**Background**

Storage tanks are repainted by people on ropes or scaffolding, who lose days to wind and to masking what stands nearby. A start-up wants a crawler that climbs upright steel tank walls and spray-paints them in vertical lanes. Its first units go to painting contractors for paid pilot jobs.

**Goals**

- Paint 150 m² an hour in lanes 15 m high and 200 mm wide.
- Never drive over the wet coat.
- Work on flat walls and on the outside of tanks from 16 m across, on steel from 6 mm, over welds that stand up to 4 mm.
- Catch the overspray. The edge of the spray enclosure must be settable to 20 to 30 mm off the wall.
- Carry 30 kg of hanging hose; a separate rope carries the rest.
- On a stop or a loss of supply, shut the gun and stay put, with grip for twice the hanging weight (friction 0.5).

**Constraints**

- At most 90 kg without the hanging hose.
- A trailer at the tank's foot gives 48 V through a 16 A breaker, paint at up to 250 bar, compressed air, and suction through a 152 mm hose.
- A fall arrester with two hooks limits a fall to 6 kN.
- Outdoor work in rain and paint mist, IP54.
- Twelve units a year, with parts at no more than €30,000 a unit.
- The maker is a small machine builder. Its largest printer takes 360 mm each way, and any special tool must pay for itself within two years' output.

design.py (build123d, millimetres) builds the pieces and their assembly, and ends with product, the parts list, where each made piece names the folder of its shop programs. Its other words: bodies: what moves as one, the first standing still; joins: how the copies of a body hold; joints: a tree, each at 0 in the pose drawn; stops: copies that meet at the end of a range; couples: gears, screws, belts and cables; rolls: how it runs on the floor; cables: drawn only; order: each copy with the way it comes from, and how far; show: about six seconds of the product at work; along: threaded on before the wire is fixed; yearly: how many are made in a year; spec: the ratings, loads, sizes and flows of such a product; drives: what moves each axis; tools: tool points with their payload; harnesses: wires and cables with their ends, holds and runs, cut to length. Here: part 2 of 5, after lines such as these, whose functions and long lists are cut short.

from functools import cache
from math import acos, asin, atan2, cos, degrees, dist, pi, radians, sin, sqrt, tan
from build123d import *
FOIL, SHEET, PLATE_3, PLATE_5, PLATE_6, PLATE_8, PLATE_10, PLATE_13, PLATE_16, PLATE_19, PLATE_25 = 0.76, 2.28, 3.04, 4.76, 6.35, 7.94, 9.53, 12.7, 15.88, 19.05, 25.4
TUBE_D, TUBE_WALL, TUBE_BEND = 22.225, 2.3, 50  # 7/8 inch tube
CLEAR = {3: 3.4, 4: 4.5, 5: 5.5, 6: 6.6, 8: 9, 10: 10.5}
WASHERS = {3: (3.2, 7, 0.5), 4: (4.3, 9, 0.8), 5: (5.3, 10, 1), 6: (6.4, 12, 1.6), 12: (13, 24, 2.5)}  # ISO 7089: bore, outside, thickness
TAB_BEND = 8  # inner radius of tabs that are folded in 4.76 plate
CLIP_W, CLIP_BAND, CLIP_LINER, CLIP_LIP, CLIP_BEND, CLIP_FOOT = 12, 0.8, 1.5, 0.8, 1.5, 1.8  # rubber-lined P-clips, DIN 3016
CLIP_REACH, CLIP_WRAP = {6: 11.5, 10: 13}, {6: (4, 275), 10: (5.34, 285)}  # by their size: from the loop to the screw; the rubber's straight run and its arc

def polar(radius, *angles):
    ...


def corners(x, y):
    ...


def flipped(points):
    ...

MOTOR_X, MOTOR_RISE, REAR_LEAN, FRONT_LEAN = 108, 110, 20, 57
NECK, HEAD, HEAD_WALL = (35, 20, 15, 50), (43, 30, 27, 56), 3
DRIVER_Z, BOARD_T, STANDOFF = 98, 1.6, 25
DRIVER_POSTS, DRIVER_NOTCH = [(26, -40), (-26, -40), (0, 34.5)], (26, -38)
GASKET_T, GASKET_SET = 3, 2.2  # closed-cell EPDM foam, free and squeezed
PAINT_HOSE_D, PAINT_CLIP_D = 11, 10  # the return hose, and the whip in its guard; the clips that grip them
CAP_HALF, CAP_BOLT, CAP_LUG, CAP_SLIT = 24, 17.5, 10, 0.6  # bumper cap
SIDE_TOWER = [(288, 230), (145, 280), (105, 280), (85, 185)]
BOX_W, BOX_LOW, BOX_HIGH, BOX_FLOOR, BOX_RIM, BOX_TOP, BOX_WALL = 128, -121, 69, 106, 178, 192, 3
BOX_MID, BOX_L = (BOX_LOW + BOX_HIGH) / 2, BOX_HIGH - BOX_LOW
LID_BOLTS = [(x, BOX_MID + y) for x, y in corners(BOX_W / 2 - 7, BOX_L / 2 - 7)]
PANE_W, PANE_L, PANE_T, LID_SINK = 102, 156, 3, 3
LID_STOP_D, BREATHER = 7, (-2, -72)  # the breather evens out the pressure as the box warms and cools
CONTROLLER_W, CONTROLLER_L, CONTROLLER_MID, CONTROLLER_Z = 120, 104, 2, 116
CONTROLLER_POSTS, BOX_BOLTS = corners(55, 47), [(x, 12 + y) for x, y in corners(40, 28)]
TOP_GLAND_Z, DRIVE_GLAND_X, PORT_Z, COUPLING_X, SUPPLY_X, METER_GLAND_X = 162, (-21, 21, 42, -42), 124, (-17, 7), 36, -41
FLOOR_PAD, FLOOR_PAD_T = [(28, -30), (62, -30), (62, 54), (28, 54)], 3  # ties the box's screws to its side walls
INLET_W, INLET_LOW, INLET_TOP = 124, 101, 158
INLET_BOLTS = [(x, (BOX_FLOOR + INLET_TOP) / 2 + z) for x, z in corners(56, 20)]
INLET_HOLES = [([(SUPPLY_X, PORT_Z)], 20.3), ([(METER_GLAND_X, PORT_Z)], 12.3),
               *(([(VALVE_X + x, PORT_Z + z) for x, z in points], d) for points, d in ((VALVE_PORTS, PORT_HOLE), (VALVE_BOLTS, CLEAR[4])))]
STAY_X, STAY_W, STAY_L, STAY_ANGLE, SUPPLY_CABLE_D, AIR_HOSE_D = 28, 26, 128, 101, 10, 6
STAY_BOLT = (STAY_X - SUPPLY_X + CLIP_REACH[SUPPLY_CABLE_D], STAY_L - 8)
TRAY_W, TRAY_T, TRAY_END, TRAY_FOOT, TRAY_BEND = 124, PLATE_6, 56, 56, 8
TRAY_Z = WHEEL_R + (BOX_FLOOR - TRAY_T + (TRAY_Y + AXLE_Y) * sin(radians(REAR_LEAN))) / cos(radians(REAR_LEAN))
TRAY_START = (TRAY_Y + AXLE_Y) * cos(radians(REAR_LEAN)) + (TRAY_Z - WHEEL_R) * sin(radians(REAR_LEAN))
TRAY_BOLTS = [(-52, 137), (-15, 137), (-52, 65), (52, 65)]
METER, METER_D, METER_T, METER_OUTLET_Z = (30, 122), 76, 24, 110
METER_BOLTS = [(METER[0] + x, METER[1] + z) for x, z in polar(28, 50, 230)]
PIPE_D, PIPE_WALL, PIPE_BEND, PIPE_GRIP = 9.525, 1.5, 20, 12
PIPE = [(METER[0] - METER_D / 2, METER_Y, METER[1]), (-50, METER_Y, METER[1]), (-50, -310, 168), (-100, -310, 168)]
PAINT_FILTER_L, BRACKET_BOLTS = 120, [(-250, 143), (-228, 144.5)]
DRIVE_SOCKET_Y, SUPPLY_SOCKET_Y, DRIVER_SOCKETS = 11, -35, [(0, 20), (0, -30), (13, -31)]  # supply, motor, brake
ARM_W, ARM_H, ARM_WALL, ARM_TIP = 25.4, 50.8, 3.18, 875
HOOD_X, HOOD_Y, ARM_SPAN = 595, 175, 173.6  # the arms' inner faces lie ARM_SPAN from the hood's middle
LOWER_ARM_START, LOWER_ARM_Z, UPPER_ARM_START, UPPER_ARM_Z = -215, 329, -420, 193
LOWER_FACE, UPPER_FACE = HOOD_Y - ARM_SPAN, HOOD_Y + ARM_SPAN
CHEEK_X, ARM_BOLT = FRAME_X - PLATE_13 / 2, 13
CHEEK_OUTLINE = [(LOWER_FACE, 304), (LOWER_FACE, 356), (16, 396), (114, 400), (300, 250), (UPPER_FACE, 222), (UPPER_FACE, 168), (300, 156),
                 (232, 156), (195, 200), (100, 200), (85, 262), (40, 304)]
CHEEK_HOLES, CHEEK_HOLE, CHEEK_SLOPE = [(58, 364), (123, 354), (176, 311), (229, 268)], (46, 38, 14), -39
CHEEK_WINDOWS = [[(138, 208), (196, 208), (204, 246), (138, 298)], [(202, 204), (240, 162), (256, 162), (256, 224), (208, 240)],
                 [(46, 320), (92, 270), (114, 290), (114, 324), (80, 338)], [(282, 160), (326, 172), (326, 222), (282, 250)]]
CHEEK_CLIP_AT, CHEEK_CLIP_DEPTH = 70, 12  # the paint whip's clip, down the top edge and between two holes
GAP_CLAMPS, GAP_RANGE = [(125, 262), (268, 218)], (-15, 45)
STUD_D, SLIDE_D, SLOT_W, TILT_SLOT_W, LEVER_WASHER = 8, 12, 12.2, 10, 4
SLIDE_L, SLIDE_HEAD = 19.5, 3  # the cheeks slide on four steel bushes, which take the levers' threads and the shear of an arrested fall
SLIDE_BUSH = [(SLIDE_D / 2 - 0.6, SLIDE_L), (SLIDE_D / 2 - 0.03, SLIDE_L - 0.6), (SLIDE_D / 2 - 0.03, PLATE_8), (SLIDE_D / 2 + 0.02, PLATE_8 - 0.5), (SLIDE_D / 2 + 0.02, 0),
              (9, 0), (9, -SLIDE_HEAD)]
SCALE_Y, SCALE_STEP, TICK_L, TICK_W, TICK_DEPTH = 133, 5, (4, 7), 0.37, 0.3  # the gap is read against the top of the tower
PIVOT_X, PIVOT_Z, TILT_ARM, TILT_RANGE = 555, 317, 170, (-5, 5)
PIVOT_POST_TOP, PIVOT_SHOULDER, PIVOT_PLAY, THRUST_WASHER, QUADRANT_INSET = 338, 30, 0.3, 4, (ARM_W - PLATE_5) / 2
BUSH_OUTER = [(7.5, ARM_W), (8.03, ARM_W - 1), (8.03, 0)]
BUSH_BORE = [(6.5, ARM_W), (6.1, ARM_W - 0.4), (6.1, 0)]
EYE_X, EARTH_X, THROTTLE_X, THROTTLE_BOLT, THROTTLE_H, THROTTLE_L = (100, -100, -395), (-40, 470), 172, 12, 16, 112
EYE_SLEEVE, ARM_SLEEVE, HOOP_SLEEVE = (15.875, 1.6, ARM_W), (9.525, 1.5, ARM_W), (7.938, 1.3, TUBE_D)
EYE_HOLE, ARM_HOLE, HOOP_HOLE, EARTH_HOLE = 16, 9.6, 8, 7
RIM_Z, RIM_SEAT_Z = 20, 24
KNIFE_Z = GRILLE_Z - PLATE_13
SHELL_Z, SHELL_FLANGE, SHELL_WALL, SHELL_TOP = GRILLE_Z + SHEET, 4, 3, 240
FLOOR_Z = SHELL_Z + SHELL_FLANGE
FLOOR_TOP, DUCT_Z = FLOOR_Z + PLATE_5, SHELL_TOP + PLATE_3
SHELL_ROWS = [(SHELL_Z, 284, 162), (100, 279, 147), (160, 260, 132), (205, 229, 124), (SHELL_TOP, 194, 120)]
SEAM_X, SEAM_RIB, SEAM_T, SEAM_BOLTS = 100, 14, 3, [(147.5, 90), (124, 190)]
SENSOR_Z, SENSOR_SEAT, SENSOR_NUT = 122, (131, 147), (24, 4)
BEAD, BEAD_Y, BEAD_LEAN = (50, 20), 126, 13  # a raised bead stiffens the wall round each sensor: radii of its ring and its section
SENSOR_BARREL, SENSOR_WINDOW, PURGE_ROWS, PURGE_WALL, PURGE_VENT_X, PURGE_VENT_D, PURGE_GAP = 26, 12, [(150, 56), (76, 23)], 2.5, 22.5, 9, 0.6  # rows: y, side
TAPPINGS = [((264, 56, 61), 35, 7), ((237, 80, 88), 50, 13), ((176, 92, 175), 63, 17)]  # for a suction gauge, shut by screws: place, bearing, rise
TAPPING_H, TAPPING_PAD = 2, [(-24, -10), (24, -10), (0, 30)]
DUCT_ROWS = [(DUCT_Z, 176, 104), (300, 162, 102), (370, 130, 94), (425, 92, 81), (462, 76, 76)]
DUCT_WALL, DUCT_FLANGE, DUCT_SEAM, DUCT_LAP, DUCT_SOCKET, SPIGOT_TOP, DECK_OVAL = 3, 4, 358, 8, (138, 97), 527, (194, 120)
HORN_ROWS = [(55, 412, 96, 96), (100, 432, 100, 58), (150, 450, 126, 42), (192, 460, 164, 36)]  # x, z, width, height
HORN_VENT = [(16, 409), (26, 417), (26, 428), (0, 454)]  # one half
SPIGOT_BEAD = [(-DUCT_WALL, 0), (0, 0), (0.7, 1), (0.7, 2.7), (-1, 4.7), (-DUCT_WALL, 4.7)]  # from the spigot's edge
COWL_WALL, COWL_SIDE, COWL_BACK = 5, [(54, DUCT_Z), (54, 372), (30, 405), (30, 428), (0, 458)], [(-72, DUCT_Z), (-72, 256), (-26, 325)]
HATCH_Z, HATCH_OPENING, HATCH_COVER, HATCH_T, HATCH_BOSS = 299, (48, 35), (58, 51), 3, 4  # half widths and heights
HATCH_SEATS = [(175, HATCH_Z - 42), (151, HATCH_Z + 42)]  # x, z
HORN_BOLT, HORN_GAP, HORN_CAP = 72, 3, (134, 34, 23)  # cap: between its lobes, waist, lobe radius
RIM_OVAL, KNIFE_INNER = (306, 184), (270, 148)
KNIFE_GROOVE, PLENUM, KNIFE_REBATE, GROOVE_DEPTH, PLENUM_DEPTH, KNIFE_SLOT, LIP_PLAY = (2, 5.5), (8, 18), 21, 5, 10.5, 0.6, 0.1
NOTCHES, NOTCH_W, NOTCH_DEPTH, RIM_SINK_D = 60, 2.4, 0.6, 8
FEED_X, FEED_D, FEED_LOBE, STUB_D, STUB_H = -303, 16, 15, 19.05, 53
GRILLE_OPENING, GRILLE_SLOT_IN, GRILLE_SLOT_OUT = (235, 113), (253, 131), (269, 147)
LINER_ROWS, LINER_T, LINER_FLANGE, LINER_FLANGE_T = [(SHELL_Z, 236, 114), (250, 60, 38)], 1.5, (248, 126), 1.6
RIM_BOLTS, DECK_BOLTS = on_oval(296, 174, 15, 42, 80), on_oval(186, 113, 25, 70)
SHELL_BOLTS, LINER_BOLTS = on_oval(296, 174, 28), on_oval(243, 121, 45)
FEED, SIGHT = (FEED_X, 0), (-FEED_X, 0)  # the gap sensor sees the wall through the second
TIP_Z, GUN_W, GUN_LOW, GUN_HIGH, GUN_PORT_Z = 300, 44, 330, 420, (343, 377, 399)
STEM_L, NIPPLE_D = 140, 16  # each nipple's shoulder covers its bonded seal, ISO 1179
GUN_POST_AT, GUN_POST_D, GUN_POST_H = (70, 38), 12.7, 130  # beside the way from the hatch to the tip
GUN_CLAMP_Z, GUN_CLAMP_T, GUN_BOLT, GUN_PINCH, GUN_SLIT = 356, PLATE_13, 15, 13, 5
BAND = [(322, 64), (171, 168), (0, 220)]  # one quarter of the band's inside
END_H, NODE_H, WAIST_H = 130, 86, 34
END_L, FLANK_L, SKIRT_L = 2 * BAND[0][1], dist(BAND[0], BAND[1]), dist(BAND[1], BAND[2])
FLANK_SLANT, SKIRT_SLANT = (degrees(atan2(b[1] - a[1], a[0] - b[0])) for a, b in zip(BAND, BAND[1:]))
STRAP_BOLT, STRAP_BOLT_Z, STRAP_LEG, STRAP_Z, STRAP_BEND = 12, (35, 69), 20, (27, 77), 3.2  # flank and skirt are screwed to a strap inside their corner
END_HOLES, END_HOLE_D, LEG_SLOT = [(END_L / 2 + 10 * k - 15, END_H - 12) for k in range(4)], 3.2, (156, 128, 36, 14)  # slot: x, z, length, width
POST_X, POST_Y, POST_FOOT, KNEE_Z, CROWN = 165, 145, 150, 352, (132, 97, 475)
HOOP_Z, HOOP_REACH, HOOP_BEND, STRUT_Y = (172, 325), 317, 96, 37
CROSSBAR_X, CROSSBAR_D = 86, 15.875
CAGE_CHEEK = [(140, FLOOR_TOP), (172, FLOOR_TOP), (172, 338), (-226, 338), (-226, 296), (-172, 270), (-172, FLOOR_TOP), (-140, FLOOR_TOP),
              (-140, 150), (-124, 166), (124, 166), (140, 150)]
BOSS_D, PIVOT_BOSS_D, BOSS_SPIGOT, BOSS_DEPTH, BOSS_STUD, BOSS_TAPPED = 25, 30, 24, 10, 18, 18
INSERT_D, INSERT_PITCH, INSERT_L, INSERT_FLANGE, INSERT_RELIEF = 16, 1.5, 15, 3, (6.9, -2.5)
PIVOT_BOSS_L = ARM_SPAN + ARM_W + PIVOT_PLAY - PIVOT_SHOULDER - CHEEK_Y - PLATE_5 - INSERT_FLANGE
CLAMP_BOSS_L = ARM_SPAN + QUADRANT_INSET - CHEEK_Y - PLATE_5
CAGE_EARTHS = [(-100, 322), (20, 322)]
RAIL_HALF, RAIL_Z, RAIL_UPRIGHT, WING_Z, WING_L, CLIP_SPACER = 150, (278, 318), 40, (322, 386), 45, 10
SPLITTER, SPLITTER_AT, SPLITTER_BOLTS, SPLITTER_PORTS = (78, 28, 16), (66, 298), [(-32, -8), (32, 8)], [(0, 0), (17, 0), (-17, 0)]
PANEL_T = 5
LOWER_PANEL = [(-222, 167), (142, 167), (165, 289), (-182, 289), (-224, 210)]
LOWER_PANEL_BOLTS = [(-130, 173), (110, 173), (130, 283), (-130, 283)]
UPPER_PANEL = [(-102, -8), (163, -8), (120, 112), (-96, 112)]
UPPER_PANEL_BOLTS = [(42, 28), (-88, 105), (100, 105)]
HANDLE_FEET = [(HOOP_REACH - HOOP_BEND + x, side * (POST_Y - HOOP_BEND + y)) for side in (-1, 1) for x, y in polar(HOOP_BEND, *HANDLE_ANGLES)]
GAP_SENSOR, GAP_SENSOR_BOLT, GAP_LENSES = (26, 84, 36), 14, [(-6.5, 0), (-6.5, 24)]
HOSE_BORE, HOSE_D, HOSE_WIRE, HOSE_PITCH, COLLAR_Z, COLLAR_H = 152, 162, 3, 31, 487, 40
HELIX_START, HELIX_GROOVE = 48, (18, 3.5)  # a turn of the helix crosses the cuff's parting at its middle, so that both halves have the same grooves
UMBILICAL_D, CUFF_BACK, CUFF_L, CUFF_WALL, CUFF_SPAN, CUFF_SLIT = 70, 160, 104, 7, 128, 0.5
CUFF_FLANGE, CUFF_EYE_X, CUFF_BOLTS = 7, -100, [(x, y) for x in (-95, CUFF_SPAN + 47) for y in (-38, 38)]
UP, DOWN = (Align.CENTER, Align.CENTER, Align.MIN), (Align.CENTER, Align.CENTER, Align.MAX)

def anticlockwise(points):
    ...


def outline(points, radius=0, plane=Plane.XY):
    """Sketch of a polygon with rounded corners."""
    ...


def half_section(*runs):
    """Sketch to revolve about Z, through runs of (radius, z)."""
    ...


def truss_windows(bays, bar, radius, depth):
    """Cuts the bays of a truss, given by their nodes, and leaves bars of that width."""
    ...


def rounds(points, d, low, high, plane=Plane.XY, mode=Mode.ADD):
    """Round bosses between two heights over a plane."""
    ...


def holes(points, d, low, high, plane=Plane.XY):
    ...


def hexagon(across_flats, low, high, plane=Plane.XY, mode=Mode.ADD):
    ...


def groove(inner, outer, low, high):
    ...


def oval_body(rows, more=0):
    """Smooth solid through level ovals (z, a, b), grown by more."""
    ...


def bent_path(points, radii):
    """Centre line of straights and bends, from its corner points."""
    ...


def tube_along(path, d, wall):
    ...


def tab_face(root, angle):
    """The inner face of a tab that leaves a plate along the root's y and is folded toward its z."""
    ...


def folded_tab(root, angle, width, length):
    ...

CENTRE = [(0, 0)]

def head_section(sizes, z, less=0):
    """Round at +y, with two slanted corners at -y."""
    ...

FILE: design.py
@cache
def make_driver_board():
    with BuildPart() as board:
        extrude(head_section(HEAD, 0, HEAD_WALL + 1), BOARD_T)
        with BuildSketch():
            with Locations((0, DRIVER_NOTCH[1])):
                RectangleRounded(DRIVER_NOTCH[0], 30, 3, align=(Align.CENTER, Align.MAX))
        extrude(amount=BOARD_T, mode=Mode.SUBTRACT)
        holes(DRIVER_POSTS, 3.2, 0, BOARD_T)
    return board.part


# ================================================================ control box
def box_section(z, less=0, posts=False):
    with BuildSketch(Plane.XY.offset(z)) as section:
        with Locations((0, BOX_MID)):
            RectangleRounded(BOX_W - 2 * less, BOX_L - 2 * less, 5 - less)
            if posts:
                with Locations(*corners(BOX_W / 2, BOX_L / 2)):
                    RectangleRounded(25, 25, 5, mode=Mode.SUBTRACT)
    return section.sketch


BOX_HIGH_WALL = Plane((0, BOX_HIGH, 0), x_dir=(0, 0, 1), z_dir=(0, 1, 0))  # points on it are (z, x)
BOX_LOW_WALL = Plane.XZ.offset(-BOX_LOW)


@cache
def make_control_box():
    posts = [(x, CONTROLLER_MID + y) for x, y in CONTROLLER_POSTS]
    with BuildPart() as box:
        extrude(box_section(BOX_FLOOR), BOX_RIM - BOX_FLOOR)
        extrude(box_section(BOX_FLOOR + BOX_WALL, BOX_WALL, posts=True), BOX_RIM, mode=Mode.SUBTRACT)
        for pad in (FLOOR_PAD, flipped(FLOOR_PAD)):
            extrude(outline(pad, plane=Plane.XY.offset(BOX_FLOOR + BOX_WALL)), FLOOR_PAD_T)
        holes(BOX_BOLTS, 12, BOX_FLOOR + BOX_WALL, CONTROLLER_Z)
        rounds(posts, 9, BOX_FLOOR, CONTROLLER_Z)
        holes(posts, 4, CONTROLLER_Z - 8, CONTROLLER_Z)
        holes(LID_BOLTS, 5, BOX_RIM - 10, BOX_RIM)
        holes(BOX_BOLTS, CLEAR[5], BOX_FLOOR, CONTROLLER_Z)
        holes([BREATHER], 12.3, BOX_FLOOR, CONTROLLER_Z)
        holes([(TOP_GLAND_Z, x) for x in DRIVE_GLAND_X], 12.3, -BOX_WALL, 0, BOX_HIGH_WALL)
        holes([(TOP_GLAND_Z, 0)], 16.3, -BOX_WALL, 0, BOX_HIGH_WALL)
        for points, d in INLET_HOLES:
            holes(points, d, -BOX_WALL, 0, BOX_LOW_WALL)
        holes(INLET_BOLTS, 5, -10, 0, BOX_LOW_WALL)
    return box.part


STAY_ROOT = Plane((STAY_X, INLET_LOW, 0), x_dir=(-1, 0, 0), z_dir=(0, 0, 1))
STAY_FACE = tab_face(STAY_ROOT, STAY_ANGLE)


@cache
def inlet_outline():
    """Flush with the box's floor, but for the foot that the stay is folded from."""
    foot = [(STAY_X + side * (STAY_W / 2 + more), z) for side, more, z in ((-1, 10, BOX_FLOOR), (-1, 3, INLET_LOW), (1, 3, INLET_LOW), (1, 10, BOX_FLOOR))]
    with BuildSketch() as face:
        add(outline([(-INLET_W / 2, BOX_FLOOR), *foot, (INLET_W / 2, BOX_FLOOR), (INLET_W / 2, INLET_TOP), (-INLET_W / 2, INLET_TOP)], 5))
        for points, d in INLET_HOLES + [(INLET_BOLTS, CLEAR[4])]:
            with Locations(*points):
                Circle(d / 2, mode=Mode.SUBTRACT)
    return face.sketch


@cache
def make_inlet_plate():  # bedded on the box's wall in sealant
    with BuildPart() as plate:
        extrude(inlet_outline(), PLATE_5)
        folded_tab(STAY_ROOT, STAY_ANGLE, STAY_W, STAY_L)
        holes([STAY_BOLT], 5, -PLATE_5, 0, STAY_FACE)
    return plate.part


@cache
def make_box_gasket():
    with BuildPart() as gasket:
        extrude(box_section(0), GASKET_T)
        extrude(box_section(0, BOX_WALL + 1, posts=True), GASKET_T, mode=Mode.SUBTRACT)
        holes(LID_BOLTS, LID_STOP_D, 0, GASKET_T)
    return gasket.part


@cache
def make_box_lid():
    low = BOX_RIM + GASKET_SET
    with BuildPart() as lid:
        extrude(box_section(low), BOX_TOP - low)
        chamfer(lid.edges().group_by(Axis.Z)[-1], 1.5)
        extrude(box_section(low, BOX_WALL, posts=True), BOX_TOP - low - 2 * PANE_T, mode=Mode.SUBTRACT)
        for more, depth in ((1, PANE_T), (-12, 3 * PANE_T)):  # the pane's rebate, then the opening
            with BuildSketch(Plane.XY.offset(BOX_TOP)):
                with Locations((0, BOX_MID)):
                    RectangleRounded(PANE_W + more, PANE_L + more, 3)
            extrude(amount=-depth, mode=Mode.SUBTRACT)
        rounds(LID_BOLTS, LID_STOP_D, BOX_RIM, low)  # these set the gasket's squeeze
        holes(LID_BOLTS, CLEAR[4], BOX_RIM, BOX_TOP)
        holes(LID_BOLTS, 8.2, BOX_TOP - LID_SINK, BOX_TOP)
    return lid.part


@cache
def make_box_pane():
    with BuildPart() as pane:
        extrude(outline(corners(PANE_W / 2, PANE_L / 2), 3), PANE_T)
    return pane.part


@cache
def make_controller_board():
    with BuildPart() as board:
        extrude(outline(corners(CONTROLLER_W / 2, CONTROLLER_L / 2), 3), BOARD_T)
        holes(CONTROLLER_POSTS, 3.2, 0, BOARD_T)
        holes([(SUPPLY_X + x, SUPPLY_SOCKET_Y - 10.05) for x in (-6.3, 6.3)], 3, 0, BOARD_T)  # pegs of the Mini-Fit socket
    return board.part


TRAY_LEG = Plane(Rot(-REAR_LEAN, 0, 0) * Pos(0, 0, -TRAY_Z) * Plane.XZ.location)  # points on it are the crawler's (x, z)


@cache
def make_box_tray():  # its origin is the inner corner of the bend
    a, reach, drop = radians(REAR_LEAN), TRAY_END - TRAY_START, TRAY_Z - TRAY_FOOT
    foot, knee = (-drop * sin(a), -drop * cos(a)), (-TRAY_T * tan(pi / 4 - a / 2), TRAY_T)
    with BuildPart() as tray:
        with BuildSketch(Plane.YZ) as section:
            Polygon((0, 0), (reach, 0), (reach, TRAY_T), knee, (foot[0] - TRAY_T * cos(a), foot[1] + TRAY_T * sin(a)), foot, align=None)
            fillet(section.vertices().sort_by_distance((*knee, 0))[0], TRAY_BEND + TRAY_T)
            fillet(section.vertices().sort_by_distance((0, 0, 0))[0], TRAY_BEND)
        extrude(amount=TRAY_W / 2, both=True)
        holes([(x, y - TRAY_START) for x, y in BOX_BOLTS], 5, 0, TRAY_T)
        holes(TRAY_BOLTS, CLEAR[6], 0, TRAY_T, TRAY_LEG)
        holes(METER_BOLTS, 5, 0, TRAY_T, TRAY_LEG)
        holes([(METER[0], METER_OUTLET_Z)], 20, 0, TRAY_T, TRAY_LEG)
    return tray.part


@cache
def make_paint_pipe():
    with BuildPart() as pipe:
        tube_along(bent_path(PIPE, [PIPE_BEND] * 2), PIPE_D, PIPE_WALL)
    return pipe.part


FILTER_SADDLE = Plane((*PIPE[-1][1:], PLATE_8 / 2), x_dir=(1, 0, 0), z_dir=(0, 1, 0))


@cache
def make_filter_bracket():  # carries the paint filter and its hose, under a cap like the bumpers'
    _, y, z = PIPE[-1]
    with BuildPart() as bracket:
        extrude(outline([(y - CAP_HALF, z), (y - CAP_HALF, z - 24), (-266, z - 24), (-257, 135), (-219, 135), (-219, 153), (y + CAP_HALF + 14, z)], 2), PLATE_8)
        holes([(y, z)], TUBE_D, 0, PLATE_8)
        holes(BRACKET_BOLTS, CLEAR[5], 0, PLATE_8)
        holes([(-CAP_BOLT, 0), (CAP_BOLT, 0)], 4, -12, 0, FILTER_SADDLE)
    return bracket.part


# ================================================================ boom
def gap_slots():
    """Ends of the two slots that the slide bushes run in."""
    play = SLOT_W / 2 - SLIDE_BUSH[1][0]
    return [((y, z - GAP_RANGE[1] + play), (y, z - GAP_RANGE[0] - play)) for y, z in GAP_CLAMPS]


def gap_ticks():
    """Ends of the scale's lines, long at every 10 mm."""
    return [((SCALE_Y, SIDE_TOWER[1][1] - gap), (SCALE_Y + TICK_L[gap % 10 == 0], SIDE_TOWER[1][1] - gap)) for gap in range(GAP_RANGE[0], GAP_RANGE[1] + 1, SCALE_STEP)]


@cache
def make_slide_bush():
    with BuildPart() as bush:
        revolve(half_section([(0, -SLIDE_HEAD), (0, SLIDE_L)], SLIDE_BUSH), Axis.Z)
        holes(CENTRE, STUD_D, -SLIDE_HEAD, SLIDE_L)
    return bush.part


CHEEK_EDGE = (Vector(CHEEK_OUTLINE[4]) - Vector(CHEEK_OUTLINE[3])).normalized()
CHEEK_CLIP = Plane(Vector(*CHEEK_OUTLINE[3], PLATE_13 / 2) + CHEEK_EDGE * CHEEK_CLIP_AT, x_dir=-CHEEK_EDGE, z_dir=(-CHEEK_EDGE.Y, CHEEK_EDGE.X, 0))


@cache
def make_boom_cheek():
    with BuildPart() as cheek:
        extrude(outline(CHEEK_OUTLINE, 4), PLATE_13)
        with BuildSketch():
            with Locations(*CHEEK_HOLES):
                RectangleRounded(*CHEEK_HOLE, rotation=CHEEK_SLOPE)
            for (y, low), (_, high) in gap_slots():
                SlotCenterPoint((y, (low + high) / 2), (y, high), SLOT_W)
        extrude(amount=PLATE_13, mode=Mode.SUBTRACT)
        truss_windows(CHEEK_WINDOWS, 10, 4, PLATE_13)
        for start, stop in gap_ticks():
            with Locations((*start, PLATE_13)):
                Box(dist(start, stop), TICK_W, TICK_DEPTH, align=(Align.MIN, Align.CENTER, Align.MAX), mode=Mode.SUBTRACT)
        for y, z in ((LOWER_FACE, LOWER_ARM_Z), (UPPER_FACE, UPPER_ARM_Z)):
            holes([(z - ARM_BOLT, PLATE_13 / 2), (z + ARM_BOLT, PLATE_13 / 2)], 6, y - 15, y + 15, Plane.YZ)
        holes(CENTRE, 5, -CHEEK_CLIP_DEPTH, 0, CHEEK_CLIP)
    return cheek.part


def box_tube(start, end):
    with BuildSketch(Plane.YZ.offset(start)) as section:
        Rectangle(ARM_W, ARM_H)
        Rectangle(ARM_W - 2 * ARM_WALL, ARM_H - 2 * ARM_WALL, mode=Mode.SUBTRACT)
    extrude(section.sketch, end - start)


ARM_BOLTS = corners(CHEEK_X, ARM_BOLT)
THROTTLE_BOLTS = [(THROTTLE_X - THROTTLE_BOLT, 0), (THROTTLE_X + THROTTLE_BOLT, 0)]


@cache
def make_lower_arm():
    with BuildPart() as arm:
        box_tube(LOWER_ARM_START, ARM_TIP)
        holes(ARM_BOLTS, ARM_HOLE, -ARM_W, ARM_W, Plane.XZ)
        holes([(PIVOT_X, PIVOT_Z - LOWER_ARM_Z)], 16, -ARM_W, ARM_W, Plane.XZ)
        holes(THROTTLE_BOLTS, 3, -ARM_H, 0)
    return arm.part


@cache
def make_upper_arm():
    with BuildPart() as arm:
        box_tube(UPPER_ARM_START, ARM_TIP)
        holes(ARM_BOLTS, ARM_HOLE, -ARM_W, ARM_W, Plane.XZ)
        holes([(x, 0) for x in EYE_X], EYE_HOLE, -ARM_W, ARM_W, Plane.XZ)
        holes([(x, 0) for x in EARTH_X], EARTH_HOLE, 0, ARM_H)
    return arm.part


def crush_sleeve(d, wall, length):
    with BuildPart() as sleeve:
        rounds(CENTRE, d, -length, 0)
        holes(CENTRE, d - 2 * wall, -length, 0)
    return sleeve.part


@cache
def make_eye_sleeve():
    return crush_sleeve(*EYE_SLEEVE)


@cache
def make_arm_sleeve():
    return crush_sleeve(*ARM_SLEEVE)


@cache
def make_hoop_sleeve():
    return crush_sleeve(*HOOP_SLEEVE)


@cache
def make_pivot_post():  # x is the height over the wall
    with BuildPart() as post:
        box_tube(UPPER_ARM_Z + ARM_H / 2, PIVOT_POST_TOP)
        holes([(PIVOT_Z, 0)], 16, -ARM_W, ARM_W, Plane.XZ)
    return post.part


@cache
def make_tilt_quadrant():  # its origin is the pivot
    foot, play = UPPER_ARM_Z + ARM_H / 2 - PIVOT_Z, degrees((TILT_SLOT_W - STUD_D) / 2 / TILT_ARM)
    with BuildPart() as quadrant:
        extrude(outline([(-TILT_ARM - 18, 32), (-TILT_ARM + 18, 32), (-TILT_ARM + 45, foot), (-TILT_ARM - 45, foot)], 4), PLATE_5)
        truss_windows([[(-TILT_ARM, -20), (-TILT_ARM + 36, foot + 12), (-TILT_ARM - 36, foot + 12)]], 12, 5, PLATE_5)
        with BuildSketch():
            with BuildLine(mode=Mode.PRIVATE) as swing:
                CenterArc((0, 0), TILT_ARM, 180 - TILT_RANGE[1] + play, TILT_RANGE[1] - TILT_RANGE[0] - 2 * play)
            SlotArc(swing.wire(), TILT_SLOT_W)
        extrude(amount=PLATE_5, mode=Mode.SUBTRACT)
    return quadrant.part


@cache
def make_pivot_bush():
    with BuildPart() as bush:
        revolve(half_section(BUSH_OUTER, BUSH_BORE[::-1]), Axis.Z)
    return bush.part


# ================================================================ cage
def oval_plate(oval, thickness, low=0, mode=Mode.ADD):
    with BuildSketch(Plane.XY.offset(low)) as sketch:
        Ellipse(*oval)
    extrude(sketch.sketch, thickness, mode=mode)


@cache
def make_cage_floor():
    upper = BAND + flipped(BAND[:2])
    with BuildPart() as floor:
        extrude(outline(upper + [(-x, -y) for x, y in upper]), PLATE_5)
        oval_plate([half + 2 for half in SHELL_ROWS[0][1:]], PLATE_5, mode=Mode.SUBTRACT)
        with BuildSketch():  # notches for the shell's seam ribs
            with Locations(*corners(SEAM_X, 150)):
                RectangleRounded(24, 38, 3)
        extrude(amount=PLATE_5, mode=Mode.SUBTRACT)
        holes(RIM_BOLTS + SHELL_BOLTS, 4, 0, PLATE_5)
        holes([FEED], STUB_D + 1, 0, PLATE_5)
        holes([SIGHT], FEED_D, 0, PLATE_5)
    return floor.part


@cache
def make_air_stub():  # welded to the air knife; takes the 19 mm shield air hose
    with BuildPart() as stub:
        rounds(CENTRE, STUB_D, 0, STUB_H)
        holes(CENTRE, STUB_D - 2 * TUBE_WALL, 0, STUB_H)
    return stub.part


@cache
def make_band_end():
    a, m, b, top, node = 4, END_L / 2, END_L - 4, END_H - 4, 42
    left, right = (END_L / 4, node), (3 * END_L / 4, node)
    with BuildPart() as plate:
        extrude(outline([(0, 0), (END_L, 0), (END_L, END_H), (0, END_H)]), PLATE_3)
        truss_windows([[(a, top), (m - 20, top), (left[0] + 6, 70), (a, node - 6)], [(b, top), (m + 20, top), (right[0] - 6, 70), (b, node - 6)],
                       [(m, 100), left, right], [(a, a), (m, a), left], [(m, a), (b, a), right]], 8, 3, PLATE_3)
        holes(END_HOLES, END_HOLE_D, 0, PLATE_3)
    return plate.part

@cache
def make_band_flank():
    node, end = (108, 46), FLANK_L - 14
    with BuildPart() as plate:
        extrude(outline([(0, 0), (FLANK_L, 0), (FLANK_L, NODE_H), (0, END_H)]), PLATE_3)
        truss_windows([[(6, 118), (6, 14), node], [(34, 115), (end, 82), (node[0] + 4, node[1] + 6)], [(22, 5), (146, 5), node], [node, (end, 66), (end, 5), (154, 5)]], 10, 3, PLATE_3)
        holes([(FLANK_L - STRAP_BOLT, z) for z in STRAP_BOLT_Z], CLEAR[5], 0, PLATE_3)
    return plate.part


@cache
def make_band_skirt():
    with BuildPart() as plate:
        extrude(outline([(0, 0), (SKIRT_L, 0), (SKIRT_L, WAIST_H), (0, NODE_H)]), PLATE_3)
        truss_windows([[(8, 79), (54, 10), (76, 10), (82, 57)], [(82, 57), (76, 10), (166, 10), (166, 32)]], 9, 3, PLATE_3)
        holes([(STRAP_BOLT, z) for z in STRAP_BOLT_Z], CLEAR[5], 0, PLATE_3)
    return plate.part


STRAP_ANGLE = FLANK_SLANT - SKIRT_SLANT
STRAP_FACES = [Plane(Rot(0, side * STRAP_ANGLE / 2, 0) * Pos(side * STRAP_BOLT, 0)) for side in (1, -1)]
STRAP_HOLES = [(0, z) for z in STRAP_BOLT_Z]


@cache
def make_band_strap():  # y runs up the band's inside corner, z outward
    (reach, drop), (back, sink) = polar(STRAP_LEG, STRAP_ANGLE / 2)[0], polar(PLATE_3, 90 - STRAP_ANGLE / 2)[0]
    leg = [(reach, -drop), (reach - back, -drop - sink)]
    with BuildPart() as strap:
        with BuildSketch(Plane.XZ.offset(-STRAP_Z[1])) as section:
            Polygon(*anticlockwise([(0, 0), *leg, (0, -PLATE_3 / cos(radians(STRAP_ANGLE / 2))), *flipped(leg)]), align=None)
            fillet(section.vertices().sort_by_distance((0, -PLATE_3, 0))[0], STRAP_BEND)
            fillet(section.vertices().sort_by_distance((0, 0, 0))[0], STRAP_BEND + PLATE_3)
        extrude(amount=STRAP_Z[1] - STRAP_Z[0])
        for face in STRAP_FACES:
            holes(STRAP_HOLES, 5, -PLATE_3, 0, face)
    return strap.part


PIVOT_BOSS, CLAMP_BOSS = (PIVOT_X - HOOD_X, PIVOT_Z), (PIVOT_X - HOOD_X - TILT_ARM, PIVOT_Z)


@cache
def make_cage_cheek():
    with BuildPart() as cheek:
        extrude(outline(CAGE_CHEEK, 2), PLATE_5)
        truss_windows([[(-146, 176), (-146, 278), (-40, 278)], [(-146, 176), (-40, 278), (66, 176)], [(-40, 278), (66, 176), (146, 278)]], 16, 6, PLATE_5)
        holes([PIVOT_BOSS], BOSS_SPIGOT + 0.4, 0, PLATE_5)
        holes([CLAMP_BOSS], CLEAR[10], 0, PLATE_5)
        holes(LOWER_PANEL_BOLTS, 4, 0, PLATE_5)
        holes(CAGE_EARTHS, 5, 0, PLATE_5)
        with BuildSketch():
            with Locations(LEG_SLOT[:2], *flipped([LEG_SLOT[:2]])):
                SlotOverall(*LEG_SLOT[2:], rotation=90)
        extrude(amount=PLATE_5, mode=Mode.SUBTRACT)
    return cheek.part


@cache
def make_panel_frame():
    with BuildPart() as frame:
        extrude(outline([(-162, 14), (162, 14), (142, 92), (118, 112), (-118, 112), (-142, 92)], 3), PLATE_5)
        extrude(outline([(-146, 35), (146, 35), (126, 98), (-126, 98)], 6), PLATE_5, mode=Mode.SUBTRACT)
        holes(UPPER_PANEL_BOLTS, 4, 0, PLATE_5)
    return frame.part


ARCH_HALF = [(POST_X, POST_Y, POST_FOOT), (POST_X, POST_Y, KNEE_Z), CROWN]
ARCH = ARCH_HALF + [(-x, y, z) for x, y, z in ARCH_HALF[::-1]]
NOTCH = 5  # a notched tube ends this far short of the axis of the tube that it meets
HOOP = [(POST_X + NOTCH, -POST_Y, 0), (HOOP_REACH, -POST_Y, 0), (HOOP_REACH, POST_Y, 0), (POST_X + NOTCH, POST_Y, 0)]


@cache
def make_cage_arch():
    with BuildPart() as arch:
        tube_along(bent_path(ARCH, [TUBE_BEND] * 4), TUBE_D, TUBE_WALL)
    return arch.part


@cache
def make_lower_hoop():
    with BuildPart() as hoop:
        tube_along(bent_path(HOOP, [HOOP_BEND] * 2), TUBE_D, TUBE_WALL)
        holes([(POST_X, -POST_Y), (POST_X, POST_Y)], TUBE_D, -TUBE_D, TUBE_D)
    return hoop.part


@cache
def make_upper_hoop():
    with BuildPart() as hoop:
        add(make_lower_hoop())
        holes(HANDLE_FEET, HOOP_HOLE, -TUBE_D, TUBE_D)
        holes([(-GAP_SENSOR_BOLT, 0), (GAP_SENSOR_BOLT, 0)], HOOP_HOLE, HOOP_REACH - TUBE_D, HOOP_REACH + TUBE_D, Plane.YZ)
    return hoop.part


def notched_tube(d, span):
    """Along z, between two tubes that run along y."""
    with BuildPart() as tube:
        rounds(CENTRE, d, NOTCH, span - NOTCH)
        holes(CENTRE, d - 2 * TUBE_WALL, 0, span)
        holes([(0, 0), (0, span)], TUBE_D, -TUBE_D, TUBE_D, Plane.XZ)
    return tube.part


@cache
def make_hoop_strut():
    return notched_tube(TUBE_D, HOOP_Z[1] - HOOP_Z[0])


@cache
def make_crossbar():
    return notched_tube(CROSSBAR_D, 2 * CROWN[1])


def boss_outline(tail_d, tail, length, d=BOSS_D):
    return [(tail_d / 2 - 0.8, -tail), (tail_d / 2, 0.8 - tail), (tail_d / 2, 0), (d / 2, 0), (d / 2, length)]


def tapped_boss(tail_d, tail, length, thread, depth, d=BOSS_D):
    with BuildPart() as boss:
        revolve(half_section([(0, length), (0, -tail)], boss_outline(tail_d, tail, length, d)), Axis.Z)
        holes(CENTRE, thread, length - depth, length)
    return boss.part


@cache
def make_pivot_boss():
    return tapped_boss(BOSS_SPIGOT, BOSS_DEPTH, PIVOT_BOSS_L, INSERT_D, PIVOT_BOSS_L + BOSS_DEPTH, PIVOT_BOSS_D)


@cache
def make_pivot_insert():
    with BuildPart() as insert:
        add(tapped_boss(INSERT_D, INSERT_L, INSERT_FLANGE, 10, INSERT_FLANGE + INSERT_L))
        groove(INSERT_RELIEF[0], INSERT_D, INSERT_RELIEF[1], 0)
    return insert.part


@cache
def make_clamp_boss():  # its M10 stud fits either cheek
    return tapped_boss(10, BOSS_STUD, CLAMP_BOSS_L, STUD_D, BOSS_TAPPED)


def clip_height(d):
    """From a P-clip's seat to the middle of what it holds."""
    return d / 2 + CLIP_LINER + CLIP_BAND


WING_X = -clip_height(PAINT_CLIP_D) - CLIP_SPACER - PLATE_5 - TAB_BEND
WING_ROOT = Plane((WING_X, sum(WING_Z) / 2, 0), x_dir=(0, -1, 0), z_dir=(0, 0, 1))
WING_FACE, WING_BOLTS = tab_face(WING_ROOT, 90), [(sum(WING_Z) / 2 - z + CLIP_REACH[PAINT_CLIP_D], WING_L - 8) for z in GUN_PORT_Z[:2]]
RAIL_BOLTS = [(SPLITTER_AT[0] + x, SPLITTER_AT[1] + z) for x, z in SPLITTER_BOLTS]


@cache
def rail_outline():
    (low, high), back = RAIL_Z, WING_X - RAIL_UPRIGHT
    with BuildSketch() as face:
        Polygon((-RAIL_HALF, low), (RAIL_HALF, low), (RAIL_HALF, high), (WING_X, high), (WING_X, WING_Z[1]), (WING_X - RAIL_UPRIGHT / 2, WING_Z[1]), (back, high), (-RAIL_HALF, high),
                align=None)
        fillet(face.vertices().sort_by_distance((WING_X, WING_Z[1], 0))[1:], 2)
    return face.sketch


@cache
def make_hose_rail():  # y is the height over the wall, z points toward the crawler
    with BuildPart() as rail:
        extrude(rail_outline(), PLATE_5)
        folded_tab(WING_ROOT, 90, WING_Z[1] - WING_Z[0], WING_L)
        holes(WING_BOLTS, 5, -PLATE_5, 0, WING_FACE)
        holes(RAIL_BOLTS, 4, 0, PLATE_5)
    return rail.part


def side_panel(points, bolts, thickness, bays=()):
    with BuildPart() as panel:
        extrude(outline(points, 3), thickness)
        truss_windows(bays, 9, 3, thickness)
        holes(bolts, CLEAR[4], 0, thickness)
    return panel.part


@cache
def make_lower_panel():
    return side_panel(LOWER_PANEL, LOWER_PANEL_BOLTS, PANEL_T)


@cache
def make_upper_panel():
    return side_panel(UPPER_PANEL, UPPER_PANEL_BOLTS, PANEL_T)


@cache
def make_lower_lattice():
    low, rail, top = 174, 202, 282
    left, middle, right = (-80, 216), (3, 212), (73, 260)
    return side_panel(LOWER_PANEL, LOWER_PANEL_BOLTS, SHEET, [
        [(-210, low), (-76, low), (-76, rail), (-212, rail)], [(-76, low), (-4, low), (-4, rail), (-76, rail)], [(-4, low), (132, low), (137, rail), (-4, rail)],
        [(-208, rail + 2), left, (-172, 270)], [(-172, 270), left, (-76, top), (-164, top)],
        [(-76, rail + 2), (-2, rail + 2), (-2, 244), (-76, 244)], [(-76, 244), (-2, 244), (-2, top), (-76, top)],
        [middle, right, (-2, top)], [middle, (134, 212), right], [right, (142, 214), (156, top), (104, top)]])


@cache
def make_upper_lattice():
    node = UPPER_PANEL_BOLTS[0]
    rim = [(-40, -8), (112, -8), (115, 24), (142, 51), (120, 112), (-96, 112), (-100, 36), (-58, 26)]
    return side_panel(rim, UPPER_PANEL_BOLTS, SHEET, [
        [(-66, 106), (96, 106), (node[0], node[1] + 5)], [(-91, 104), (node[0] - 8, node[1] + 2), (-54, 31), (-95, 41)],
        [(100, 100), (117, 100), (135, 53), (110, 28), (node[0] + 6, node[1])], [(-52, 28), (node[0], node[1] - 4), (109, 26), (106, -3), (-36, -3)]])


# ================================================================ hood
def knife_oval(offset):
    return [half + offset for half in KNIFE_INNER]


@cache
def knife_ring(inner, outer):
    """A ring of the air knife. From the plenum outward it has a branch round the feed."""
    with BuildSketch() as ring:
        Ellipse(*knife_oval(outer))
        if outer >= PLENUM[1]:
            SlotCenterPoint((FEED_X + 15, 0), (FEED_X, 0), FEED_D + 2 * (outer - PLENUM[1]))
        Ellipse(*knife_oval(inner), mode=Mode.SUBTRACT)
    return ring.sketch


def knife_notches():
    """Evenly spaced round the dam, each with its x across it."""
    dam = Edge.make_ellipse(*knife_oval((KNIFE_GROOVE[1] + PLENUM[0]) / 2))
    return [Plane(dam @ ((k + 0.5) / NOTCHES), x_dir=(dam % ((k + 0.5) / NOTCHES)).cross(Vector(0, 0, 1))) for k in range(NOTCHES)]


def rim_plate(thickness, low=0):
    """The oval of the hood's rim, drawn out to lobes round the air feed and the sight hole."""
    with BuildSketch(Plane.XY.offset(low)) as rim:
        Ellipse(*RIM_OVAL[::-1], rotation=90)
        with Locations(FEED, SIGHT):
            Circle(FEED_LOBE)
        fillet([v for v in rim.vertices() if 1 < abs(v.Y) <= FEED_LOBE], 8)
    extrude(rim.sketch, thickness)


@cache
def make_air_knife():
    with BuildPart() as knife:
        rim_plate(PLATE_13)
        oval_plate(KNIFE_INNER, PLATE_13, mode=Mode.SUBTRACT)
        for ring, depth in (((KNIFE_GROOVE[0], KNIFE_REBATE), SHEET), (KNIFE_GROOVE, GROOVE_DEPTH), (PLENUM, PLENUM_DEPTH)):
            extrude(knife_ring(*ring), depth, mode=Mode.SUBTRACT)
        with Locations(*knife_notches()):
            Box(PLENUM[0] - KNIFE_GROOVE[1] + 1, NOTCH_W, SHEET + NOTCH_DEPTH, align=UP, mode=Mode.SUBTRACT)
        holes(RIM_BOLTS, CLEAR[4], 0, PLATE_13)
        holes(RIM_BOLTS, RIM_SINK_D, 0, RIM_SEAT_Z - KNIFE_Z)
        holes([FEED], STUB_D - 2 * TUBE_WALL, 0, PLATE_13)
        holes([SIGHT], FEED_D, 0, PLATE_13)
    return knife.part


@cache
def make_knife_lip():  # bonded to the dam and the outer land, with shims in the slot; it seals the plenum
    with BuildPart() as lip:
        extrude(knife_ring(KNIFE_GROOVE[0] + KNIFE_SLOT, KNIFE_REBATE - LIP_PLAY), SHEET)
    return lip.part


@cache
def make_suction_grille():
    with BuildPart() as grille:
        rim_plate(SHEET)
        oval_plate(GRILLE_OPENING, SHEET, mode=Mode.SUBTRACT)
        with BuildSketch():
            Ellipse(*GRILLE_SLOT_OUT)
            Ellipse(*GRILLE_SLOT_IN, mode=Mode.SUBTRACT)
            for angle in (0, 22, 50, 90, 130, 158):
                Rectangle(2 * RIM_OVAL[0], 8, rotation=angle, mode=Mode.SUBTRACT)
        extrude(amount=SHEET, mode=Mode.SUBTRACT)
        holes(RIM_BOLTS + LINER_BOLTS, CLEAR[4], 0, SHEET)
        holes(SHELL_BOLTS, 10, 0, SHEET)
        holes([FEED], STUB_D + 5, 0, SHEET)  # clears the stub's weld
        holes([SIGHT], FEED_D, 0, SHEET)
    return grille.part


LINER_OUTSIDE = tuple((z, a + 1.3 * LINER_T, b + 1.06 * LINER_T) for z, a, b in LINER_ROWS)


@cache
def make_liner():  # of the carbon-filled, conductive grade PE-EL, earthed through the grille
    with BuildPart() as liner:
        add(oval_body(LINER_OUTSIDE))
        oval_plate(LINER_FLANGE, LINER_FLANGE_T, SHELL_Z)
        add(oval_body(tuple(LINER_ROWS)), mode=Mode.SUBTRACT)
        holes(LINER_BOLTS, CLEAR[4], SHELL_Z, SHELL_Z + LINER_FLANGE_T)
        holes([(0, SENSOR_Z)], SENSOR_WINDOW, -SENSOR_SEAT[0], SENSOR_SEAT[0], Plane.XZ)
    return liner.part


def tapping_faces(place, bearing, rise):
    """The face of a tapping's boss in each quarter of the shell."""
    (x, y, z), (u, v) = place, polar(1, bearing)[0]
    return [Plane((i * x, j * y, z), x_dir=(-j * v, i * u, 0), z_dir=(i * u, j * v, tan(radians(rise)))).offset(TAPPING_H) for i, j in corners(1, 1)]


@cache
def whole_shell():
    """The green dome, before it is parted at its four seams."""
    rows = tuple(SHELL_ROWS)
    with BuildPart() as room:
        add(oval_body(rows, -SHELL_WALL))
        split(bisect_by=Plane.XY.offset(SHELL_TOP - 10), keep=Keep.BOTTOM)
    with BuildPart() as shell:
        with Locations((-SEAM_X, 0), (SEAM_X, 0)):
            Box(2 * SEAM_T, 500, SHELL_TOP + 10, align=UP)
        add(oval_body(rows, SEAM_RIB), mode=Mode.INTERSECT)
        add(oval_body(rows))
        rim_plate(SHELL_FLANGE, SHELL_Z)
        for face in tapping_faces(*TAPPINGS[-1]):
            extrude(outline(TAPPING_PAD, 4, face), -8)
        add(room.part, mode=Mode.SUBTRACT)
        for face in (face for tapping in TAPPINGS for face in tapping_faces(*tapping)):
            rounds(CENTRE, 11, -8, 0, face)
            holes(CENTRE, 5, -8, 0, face)
        oval_plate([half - DUCT_WALL for half in DUCT_ROWS[0][1:]], 20, SHELL_TOP - 15, Mode.SUBTRACT)
        holes(RIM_BOLTS + SHELL_BOLTS, CLEAR[4], SHELL_Z, FLOOR_Z)
        holes([FEED, SIGHT], STUB_D + 1, SHELL_Z, FLOOR_Z)
        holes(DECK_BOLTS, 5, SHELL_TOP - 10, SHELL_TOP)
        for x in (-SEAM_X, SEAM_X):
            holes(SEAM_BOLTS + flipped(SEAM_BOLTS), CLEAR[4], x - SEAM_T, x + SEAM_T, Plane.YZ)
    return shell.part


@cache
def make_shell_end():  # lies with its seam along x
    with BuildPart() as end:
        add(whole_shell(), rotation=(0, 0, 90))
        split(bisect_by=Plane.XZ.offset(-SEAM_X), keep=Keep.BOTTOM)
    return end.part


def purge_tube(less=0):
    """Square and standing on a corner, so that it prints without support inside."""
    with BuildPart() as tube:
        for y, side in PURGE_ROWS:
            with BuildSketch(Plane.XZ.offset(y)):
                with Locations((0, SENSOR_Z)):
                    RectangleRounded(side - 2 * less, side - 2 * less, 6 - less, rotation=45)
        loft()
        if less:
            split(bisect_by=Plane.XZ.offset(SENSOR_SEAT[0]), keep=Keep.BOTTOM)
        else:
            add(oval_body(tuple(SHELL_ROWS), -1), mode=Mode.INTERSECT)
            add(oval_body(LINER_OUTSIDE, PURGE_GAP), mode=Mode.SUBTRACT)
    return tube.part


@cache
def make_shell_side():
    across_flats, deep = SENSOR_NUT
    with BuildPart() as bead:
        with Locations(Location((0, -BEAD_Y, SENSOR_Z), (90 - BEAD_LEAN, 0, 0))):
            Torus(*BEAD)
        add(oval_body(tuple(SHELL_ROWS), -1), mode=Mode.SUBTRACT)
    with BuildPart() as side:
        add(whole_shell())
        Box(2 * SEAM_X, 250, SHELL_TOP + 10, align=(Align.CENTER, Align.MAX, Align.MIN), mode=Mode.INTERSECT)
        add(bead.part)
        add(purge_tube())
        rounds([(0, SENSOR_Z)], 34, *SENSOR_SEAT, Plane.XZ)
        add(purge_tube(PURGE_WALL), mode=Mode.SUBTRACT)
        holes([(0, SENSOR_Z)], 18.4, *SENSOR_SEAT, Plane.XZ)
        holes([(-PURGE_VENT_X, SENSOR_Z), (PURGE_VENT_X, SENSOR_Z)], PURGE_VENT_D, *SENSOR_SEAT, Plane.XZ)
        hexagon(across_flats + 0.3, SENSOR_SEAT[1] - deep, SENSOR_SEAT[1], Plane.XZ.shift_origin((0, 0, SENSOR_Z)), Mode.SUBTRACT)  # the nut is bonded in
    return side.part


@cache
def make_gun_deck():
    (low, *wide), (high, *narrow) = LINER_ROWS
    neck = [w + (n - w) * (SHELL_TOP - low) / (high - low) + 1.3 * LINER_T + 0.6 for w, n in zip(wide, narrow)]
    with BuildPart() as deck:
        oval_plate(DECK_OVAL, PLATE_3)
        oval_plate(neck, PLATE_3, mode=Mode.SUBTRACT)
        with BuildSketch():  # four openings for the suction
            Ellipse(*(half - DUCT_WALL for half in DUCT_ROWS[0][1:]))
            with Locations((COWL_BACK[0][0] - 8, 0)):  # land for the cowl
                Rectangle(2 * DECK_OVAL[0], 2 * COWL_SIDE[0][0] + 16, align=(Align.MIN, Align.CENTER), mode=Mode.SUBTRACT)
            Rectangle(2 * DECK_OVAL[0], 30, mode=Mode.SUBTRACT)
            Rectangle(20, 2 * DECK_OVAL[1], mode=Mode.SUBTRACT)
        extrude(amount=PLATE_3, mode=Mode.SUBTRACT)
        holes(DECK_BOLTS, CLEAR[4], 0, PLATE_3)
        holes([GUN_POST_AT], CLEAR[6], 0, PLATE_3)
    return deck.part


GUN_POST = [(GUN_POST_D / 2 - 0.6, GUN_POST_H), (GUN_POST_D / 2, GUN_POST_H - 0.6), (GUN_POST_D / 2, 0)]


@cache
def make_gun_post():
    with BuildPart() as post:
        revolve(half_section([(0, 0), (0, GUN_POST_H)], GUN_POST), Axis.Z)
        holes(CENTRE, 6, 0, 15)
    return post.part


GUN_FACE, GUN_Y = GUN_W / 2 - GUN_POST_AT[0], -GUN_POST_AT[1]  # from the post
GUN_CLAMP_OUTLINE = [(GUN_FACE, GUN_Y - GUN_W / 2), (GUN_FACE + 10, GUN_Y - GUN_W / 2), (GUN_FACE + 10, -12), (GUN_PINCH + 7, -12), (GUN_PINCH + 7, 12), (-10, 12), (GUN_FACE, 0)]
GUN_BOLTS = [(GUN_Y + side * GUN_BOLT, GUN_CLAMP_T / 2) for side in (1, -1)]


@cache
def make_gun_clamp():  # is set on the post so that the gun's ports face the holes in the duct
    with BuildPart() as clamp:
        extrude(outline(GUN_CLAMP_OUTLINE, 3.5), GUN_CLAMP_T)
        holes(CENTRE, GUN_POST_D + 0.03, 0, GUN_CLAMP_T)
        Box(30, GUN_SLIT, GUN_CLAMP_T, align=(Align.MIN, Align.CENTER, Align.MIN), mode=Mode.SUBTRACT)
        holes([(GUN_PINCH, GUN_CLAMP_T / 2)], CLEAR[5], 0, 12, Plane.XZ)
        holes([(GUN_PINCH, GUN_CLAMP_T / 2)], 5, -12, 0, Plane.XZ)
        holes(GUN_BOLTS, CLEAR[5], GUN_FACE, GUN_FACE + 10, Plane.YZ)
    return clamp.part


def cowl_body(grow):
    side = [(y + grow, z) if y else (0, z + grow * sqrt(2)) for y, z in COWL_SIDE]
    back = [(x - grow, z) for x, z in COWL_BACK]
    with BuildPart() as body:
        extrude(outline(side + flipped(side), plane=Plane.YZ), DECK_OVAL[0], both=True)
        extrude(outline(back + [(back[-1][0], SPIGOT_TOP), (DECK_OVAL[0], SPIGOT_TOP), (DECK_OVAL[0], DUCT_Z)], plane=Plane.XZ), DECK_OVAL[1], both=True, mode=Mode.INTERSECT)
    return body.part


@cache
def make_gun_cowl():  # leads the horn's air down past the nozzle, so that the suction draws at the rim
    with BuildPart() as cowl:
        add(cowl_body(COWL_WALL))
        add(cowl_body(0), mode=Mode.SUBTRACT)
        add(oval_body(tuple(DUCT_ROWS), -DUCT_WALL - 0.15), mode=Mode.INTERSECT)
        holes([(0, z) for z in GUN_PORT_Z], NIPPLE_D + 2, -DECK_OVAL[0], 0, Plane.YZ)
    return cowl.part


def horn_body(side_wall=0, top_wall=0):
    with BuildPart() as horn:
        for x, z, width, height in HORN_ROWS:
            with BuildSketch(Plane.YZ.offset(x)):
                with Locations((0, z)):
                    RectangleRounded(width - 2 * side_wall, height - 2 * top_wall, 0.36 * min(height - 2 * top_wall, width - 2 * side_wall))
        loft()
    return horn.part


HORN_BOLTS = [(-HORN_BOLT, HORN_ROWS[-1][1]), (HORN_BOLT, HORN_ROWS[-1][1])]


def hatch_outline(half_sizes, radius):
    return outline([(y, HATCH_Z + z) for y, z in corners(*half_sizes)], radius, Plane.YZ)


@cache
def make_duct_cone():
    a, b = DUCT_SOCKET
    with BuildPart() as cone:
        add(oval_body(tuple(DUCT_ROWS)))
        split(bisect_by=Plane.XY.offset(DUCT_SEAM), keep=Keep.BOTTOM)
        add(oval_body(((DUCT_SEAM - 7, a, b - 1.5), (DUCT_SEAM - 1, a + DUCT_WALL, b + DUCT_WALL))))  # socket for the head
        oval_plate((a + DUCT_WALL, b + DUCT_WALL), DUCT_LAP + 1, DUCT_SEAM - 1)
        oval_plate((a + 0.2, b + 0.2), DUCT_LAP, DUCT_SEAM, Mode.SUBTRACT)
        oval_plate(DECK_OVAL, DUCT_FLANGE, DUCT_Z)
        add(oval_body(tuple(DUCT_ROWS), -DUCT_WALL), mode=Mode.SUBTRACT)
        holes(DECK_BOLTS, CLEAR[4], DUCT_Z, DUCT_Z + DUCT_FLANGE)
        holes([(0, GUN_PORT_Z[0])], NIPPLE_D + 1, -DECK_OVAL[0], -50, Plane.YZ)
        extrude(hatch_outline(HATCH_OPENING, 16), DECK_OVAL[0], mode=Mode.SUBTRACT)
        for x, z in HATCH_SEATS:
            rounds([(0, z)], 11, x - 12, x, Plane.YZ)
            holes([(0, z)], 5, x - 9, x, Plane.YZ)
    return cone.part


@cache
def make_gun_hatch():  # the suction draws it shut
    with BuildPart() as hatch:
        add(oval_body(tuple(DUCT_ROWS), HATCH_T + 0.2))
        extrude(hatch_outline(HATCH_COVER, 8), DECK_OVAL[0], mode=Mode.INTERSECT)
        for x, z in HATCH_SEATS:
            rounds([(0, z)], 16, x - 12, x + HATCH_BOSS, Plane.YZ)
        add(oval_body(tuple(DUCT_ROWS), 0.2), mode=Mode.SUBTRACT)
        for x, z in HATCH_SEATS:
            holes([(0, z)], 11.6, x - 12, x, Plane.YZ)
            holes([(0, z)], CLEAR[4], x, x + HATCH_BOSS, Plane.YZ)
    return hatch.part


@cache
def make_duct_head():
    neck, radius, _ = DUCT_ROWS[-1]
    with BuildPart() as head:
        add(oval_body(tuple(DUCT_ROWS)))
        split(bisect_by=Plane.XY.offset(DUCT_SEAM))
        oval_plate(DUCT_SOCKET, DUCT_LAP, DUCT_SEAM)
        rounds(CENTRE, 2 * radius, neck, SPIGOT_TOP)
        add(oval_body(tuple(DUCT_ROWS), -DUCT_WALL), mode=Mode.SUBTRACT)
        holes(CENTRE, 2 * (radius - DUCT_WALL), neck, SPIGOT_TOP)
        holes([(0, z) for z in GUN_PORT_Z[1:]], NIPPLE_D + 1, -DECK_OVAL[0], -50, Plane.YZ)
        extrude(outline(HORN_VENT + flipped(HORN_VENT), plane=Plane.YZ), DECK_OVAL[0], mode=Mode.SUBTRACT)
        revolve(half_section([(radius + r, SPIGOT_TOP + z) for r, z in SPIGOT_BEAD]), Axis.Z)
    return head.part


@cache
def make_horn():  # lets air in behind the nozzle
    mouth = HORN_ROWS[-1][0]
    with BuildPart() as horn:
        add(horn_body())
        add(horn_body(16, 3.5), mode=Mode.SUBTRACT)
        add(oval_body(tuple(DUCT_ROWS), 0.15), mode=Mode.SUBTRACT)
        holes(HORN_BOLTS, 5, mouth - 8, mouth, Plane.YZ)
    return horn.part


@cache
def make_horn_cap():
    span, waist, lobe = HORN_CAP
    with BuildPart() as cap:
        with BuildSketch() as bone:
            Rectangle(span, waist)
            with Locations((-span / 2, 0), (span / 2, 0)):
                Circle(lobe)
            fillet([v for v in bone.vertices() if abs(v.Y) > 1], 12)
        extrude(amount=PLATE_3)
        holes([(-HORN_BOLT, 0), (HORN_BOLT, 0)], CLEAR[4], 0, PLATE_3)
    return cap.part


@cache
def make_cuff_half():  # the hose's helix lies in its grooves, and carries the hose's weight into it
    bores = [(0, HOSE_D - 1), (CUFF_SPAN, UMBILICAL_D - 1)]
    wide, deep = HELIX_GROOVE
    root, flank = bores[0][1] / 2 + deep, deep + 1
    with BuildPart() as cuff:
        extrude(outline([(-122, -CUFF_L / 2), (CUFF_SPAN + 55, -CUFF_L / 2), (CUFF_SPAN + 55, CUFF_L / 2), (-122, CUFF_L / 2)]), CUFF_FLANGE)
        for x, d in bores:
            rounds([(x, 0)], d + 2 * CUFF_WALL, -CUFF_L / 2, CUFF_L / 2, Plane.XZ)
        with Locations((CUFF_SPAN - UMBILICAL_D / 2 - CUFF_WALL, 0)):  # web between the two saddles
            Box(26, CUFF_L, 24, align=UP)
        for x, d in bores:
            holes([(x, 0)], d, -CUFF_L, CUFF_L, Plane.XZ)
        split(bisect_by=Plane.XY.offset(CUFF_SLIT))
        for y in ((k + 0.75) * HOSE_PITCH for k in range(-2, 2)):  # each groove takes half a turn
            revolve(outline([(root - flank, y - wide / 2 - flank), (root, y - wide / 2), (root, y + wide / 2), (root - flank, y + wide / 2 + flank)]), Axis.Y, mode=Mode.SUBTRACT)
        holes(CUFF_BOLTS, CLEAR[6], 0, CUFF_FLANGE)
        extrude(outline([(x + CUFF_EYE_X, y) for x, y in ((0, 20), (-5, 14), (-5, -14), (0, -20), (5, -14), (5, 14))]), CUFF_FLANGE, mode=Mode.SUBTRACT)  # eye for the strap
    return cuff.part


# ================================================================ bought parts
BEARINGS = {"7205": (25, 52, 15), "6002": (15, 32, 9), "6000": (10, 26, 8)}
CAP_HEAD, BUTTON_HEAD = {3: (5.5, 2.5), 4: (7, 3), 5: (8.5, 4), 6: (10, 5), 8: (13, 6)}, {3: (5.7, 2), 4: (7.6, 2.5), 5: (9.5, 3), 6: (10.5, 4), 8: (14, 5)}
LOCK_NUTS = {4: (7, 3.2, 5), 6: (10, 5.2, 7), 10: (16, 8.4, 11.4), 12: (18, 10.8, 14.4)}


@cache
def make_cap_screw(d, length):  # ISO 4762
    head, key = CAP_HEAD[d]
    with BuildPart() as screw:
        revolve(half_section([(0, -length), (0.38 * d, -length), (d / 2, 0.12 * d - length), (d / 2, 0), (head / 2, 0), (head / 2, 0.9 * d), (0.45 * head, d), (0, d)]), Axis.Z)
        hexagon(key, 0.45 * d, d, mode=Mode.SUBTRACT)
    return screw.part


@cache
def make_button_screw(d, length):  # ISO 7380
    (head, key), high = BUTTON_HEAD[d], 0.55 * d
    with BuildPart() as screw:
        revolve(half_section([(0, -length), (0.38 * d, -length), (d / 2, 0.12 * d - length), (d / 2, 0), (head / 2, 0), (head / 2, 0.15 * high),
                              (0.45 * head, 0.4 * high), (0.24 * head, high), (0, high)]), Axis.Z)
        hexagon(key, 0.4 * high, high, mode=Mode.SUBTRACT)
    return screw.part


@cache
def make_thumb_screw():  # DIN 464 M4 x 10
    with BuildPart() as screw:
        revolve(half_section([(0, -10), (1.5, -10), (2, -9.5), (2, 0), (4, 0), (4, 6), (7.6, 6), (8, 6.4), (8, 9.1), (7.6, 9.5), (0, 9.5)]), Axis.Z)
    return screw.part


@cache
def make_nut(d, across_flats, high):
    with BuildPart() as nut:
        hexagon(across_flats, 0, high)
        holes(CENTRE, d, 0, high)
    return nut.part


@cache
def make_lock_nut(d):  # ISO 10511
    across_flats, high, top = LOCK_NUTS[d]
    with BuildPart() as nut:
        hexagon(across_flats, 0, high)
        with Locations((0, 0, high)):
            Cone(0.47 * across_flats, 0.4 * across_flats, top - high, align=UP)
        holes(CENTRE, d, 0, top)
    return nut.part


@cache
def make_earth_nut():  # drawn before its neck is folded
    with BuildPart() as nut:
        revolve(half_section([(2.8, 1), (5, 1), (5, 0), (3.45, 0), (3.45, -14.1), (3.05, -14.5), (2.5, -14.5), (2.5, -9), (2.8, -9)]), Axis.Z)
    return nut.part


@cache
def make_ring(bore, outside, low, high):
    """Washers, inserts, pins and disc magnets."""
    with BuildPart() as ring:
        rounds(CENTRE, outside, low, high)
        if bore:
            holes(CENTRE, bore, low, high)
    return ring.part


def make_washer(d):
    bore, outside, thickness = WASHERS[d]
    return make_ring(bore, outside, 0, thickness)
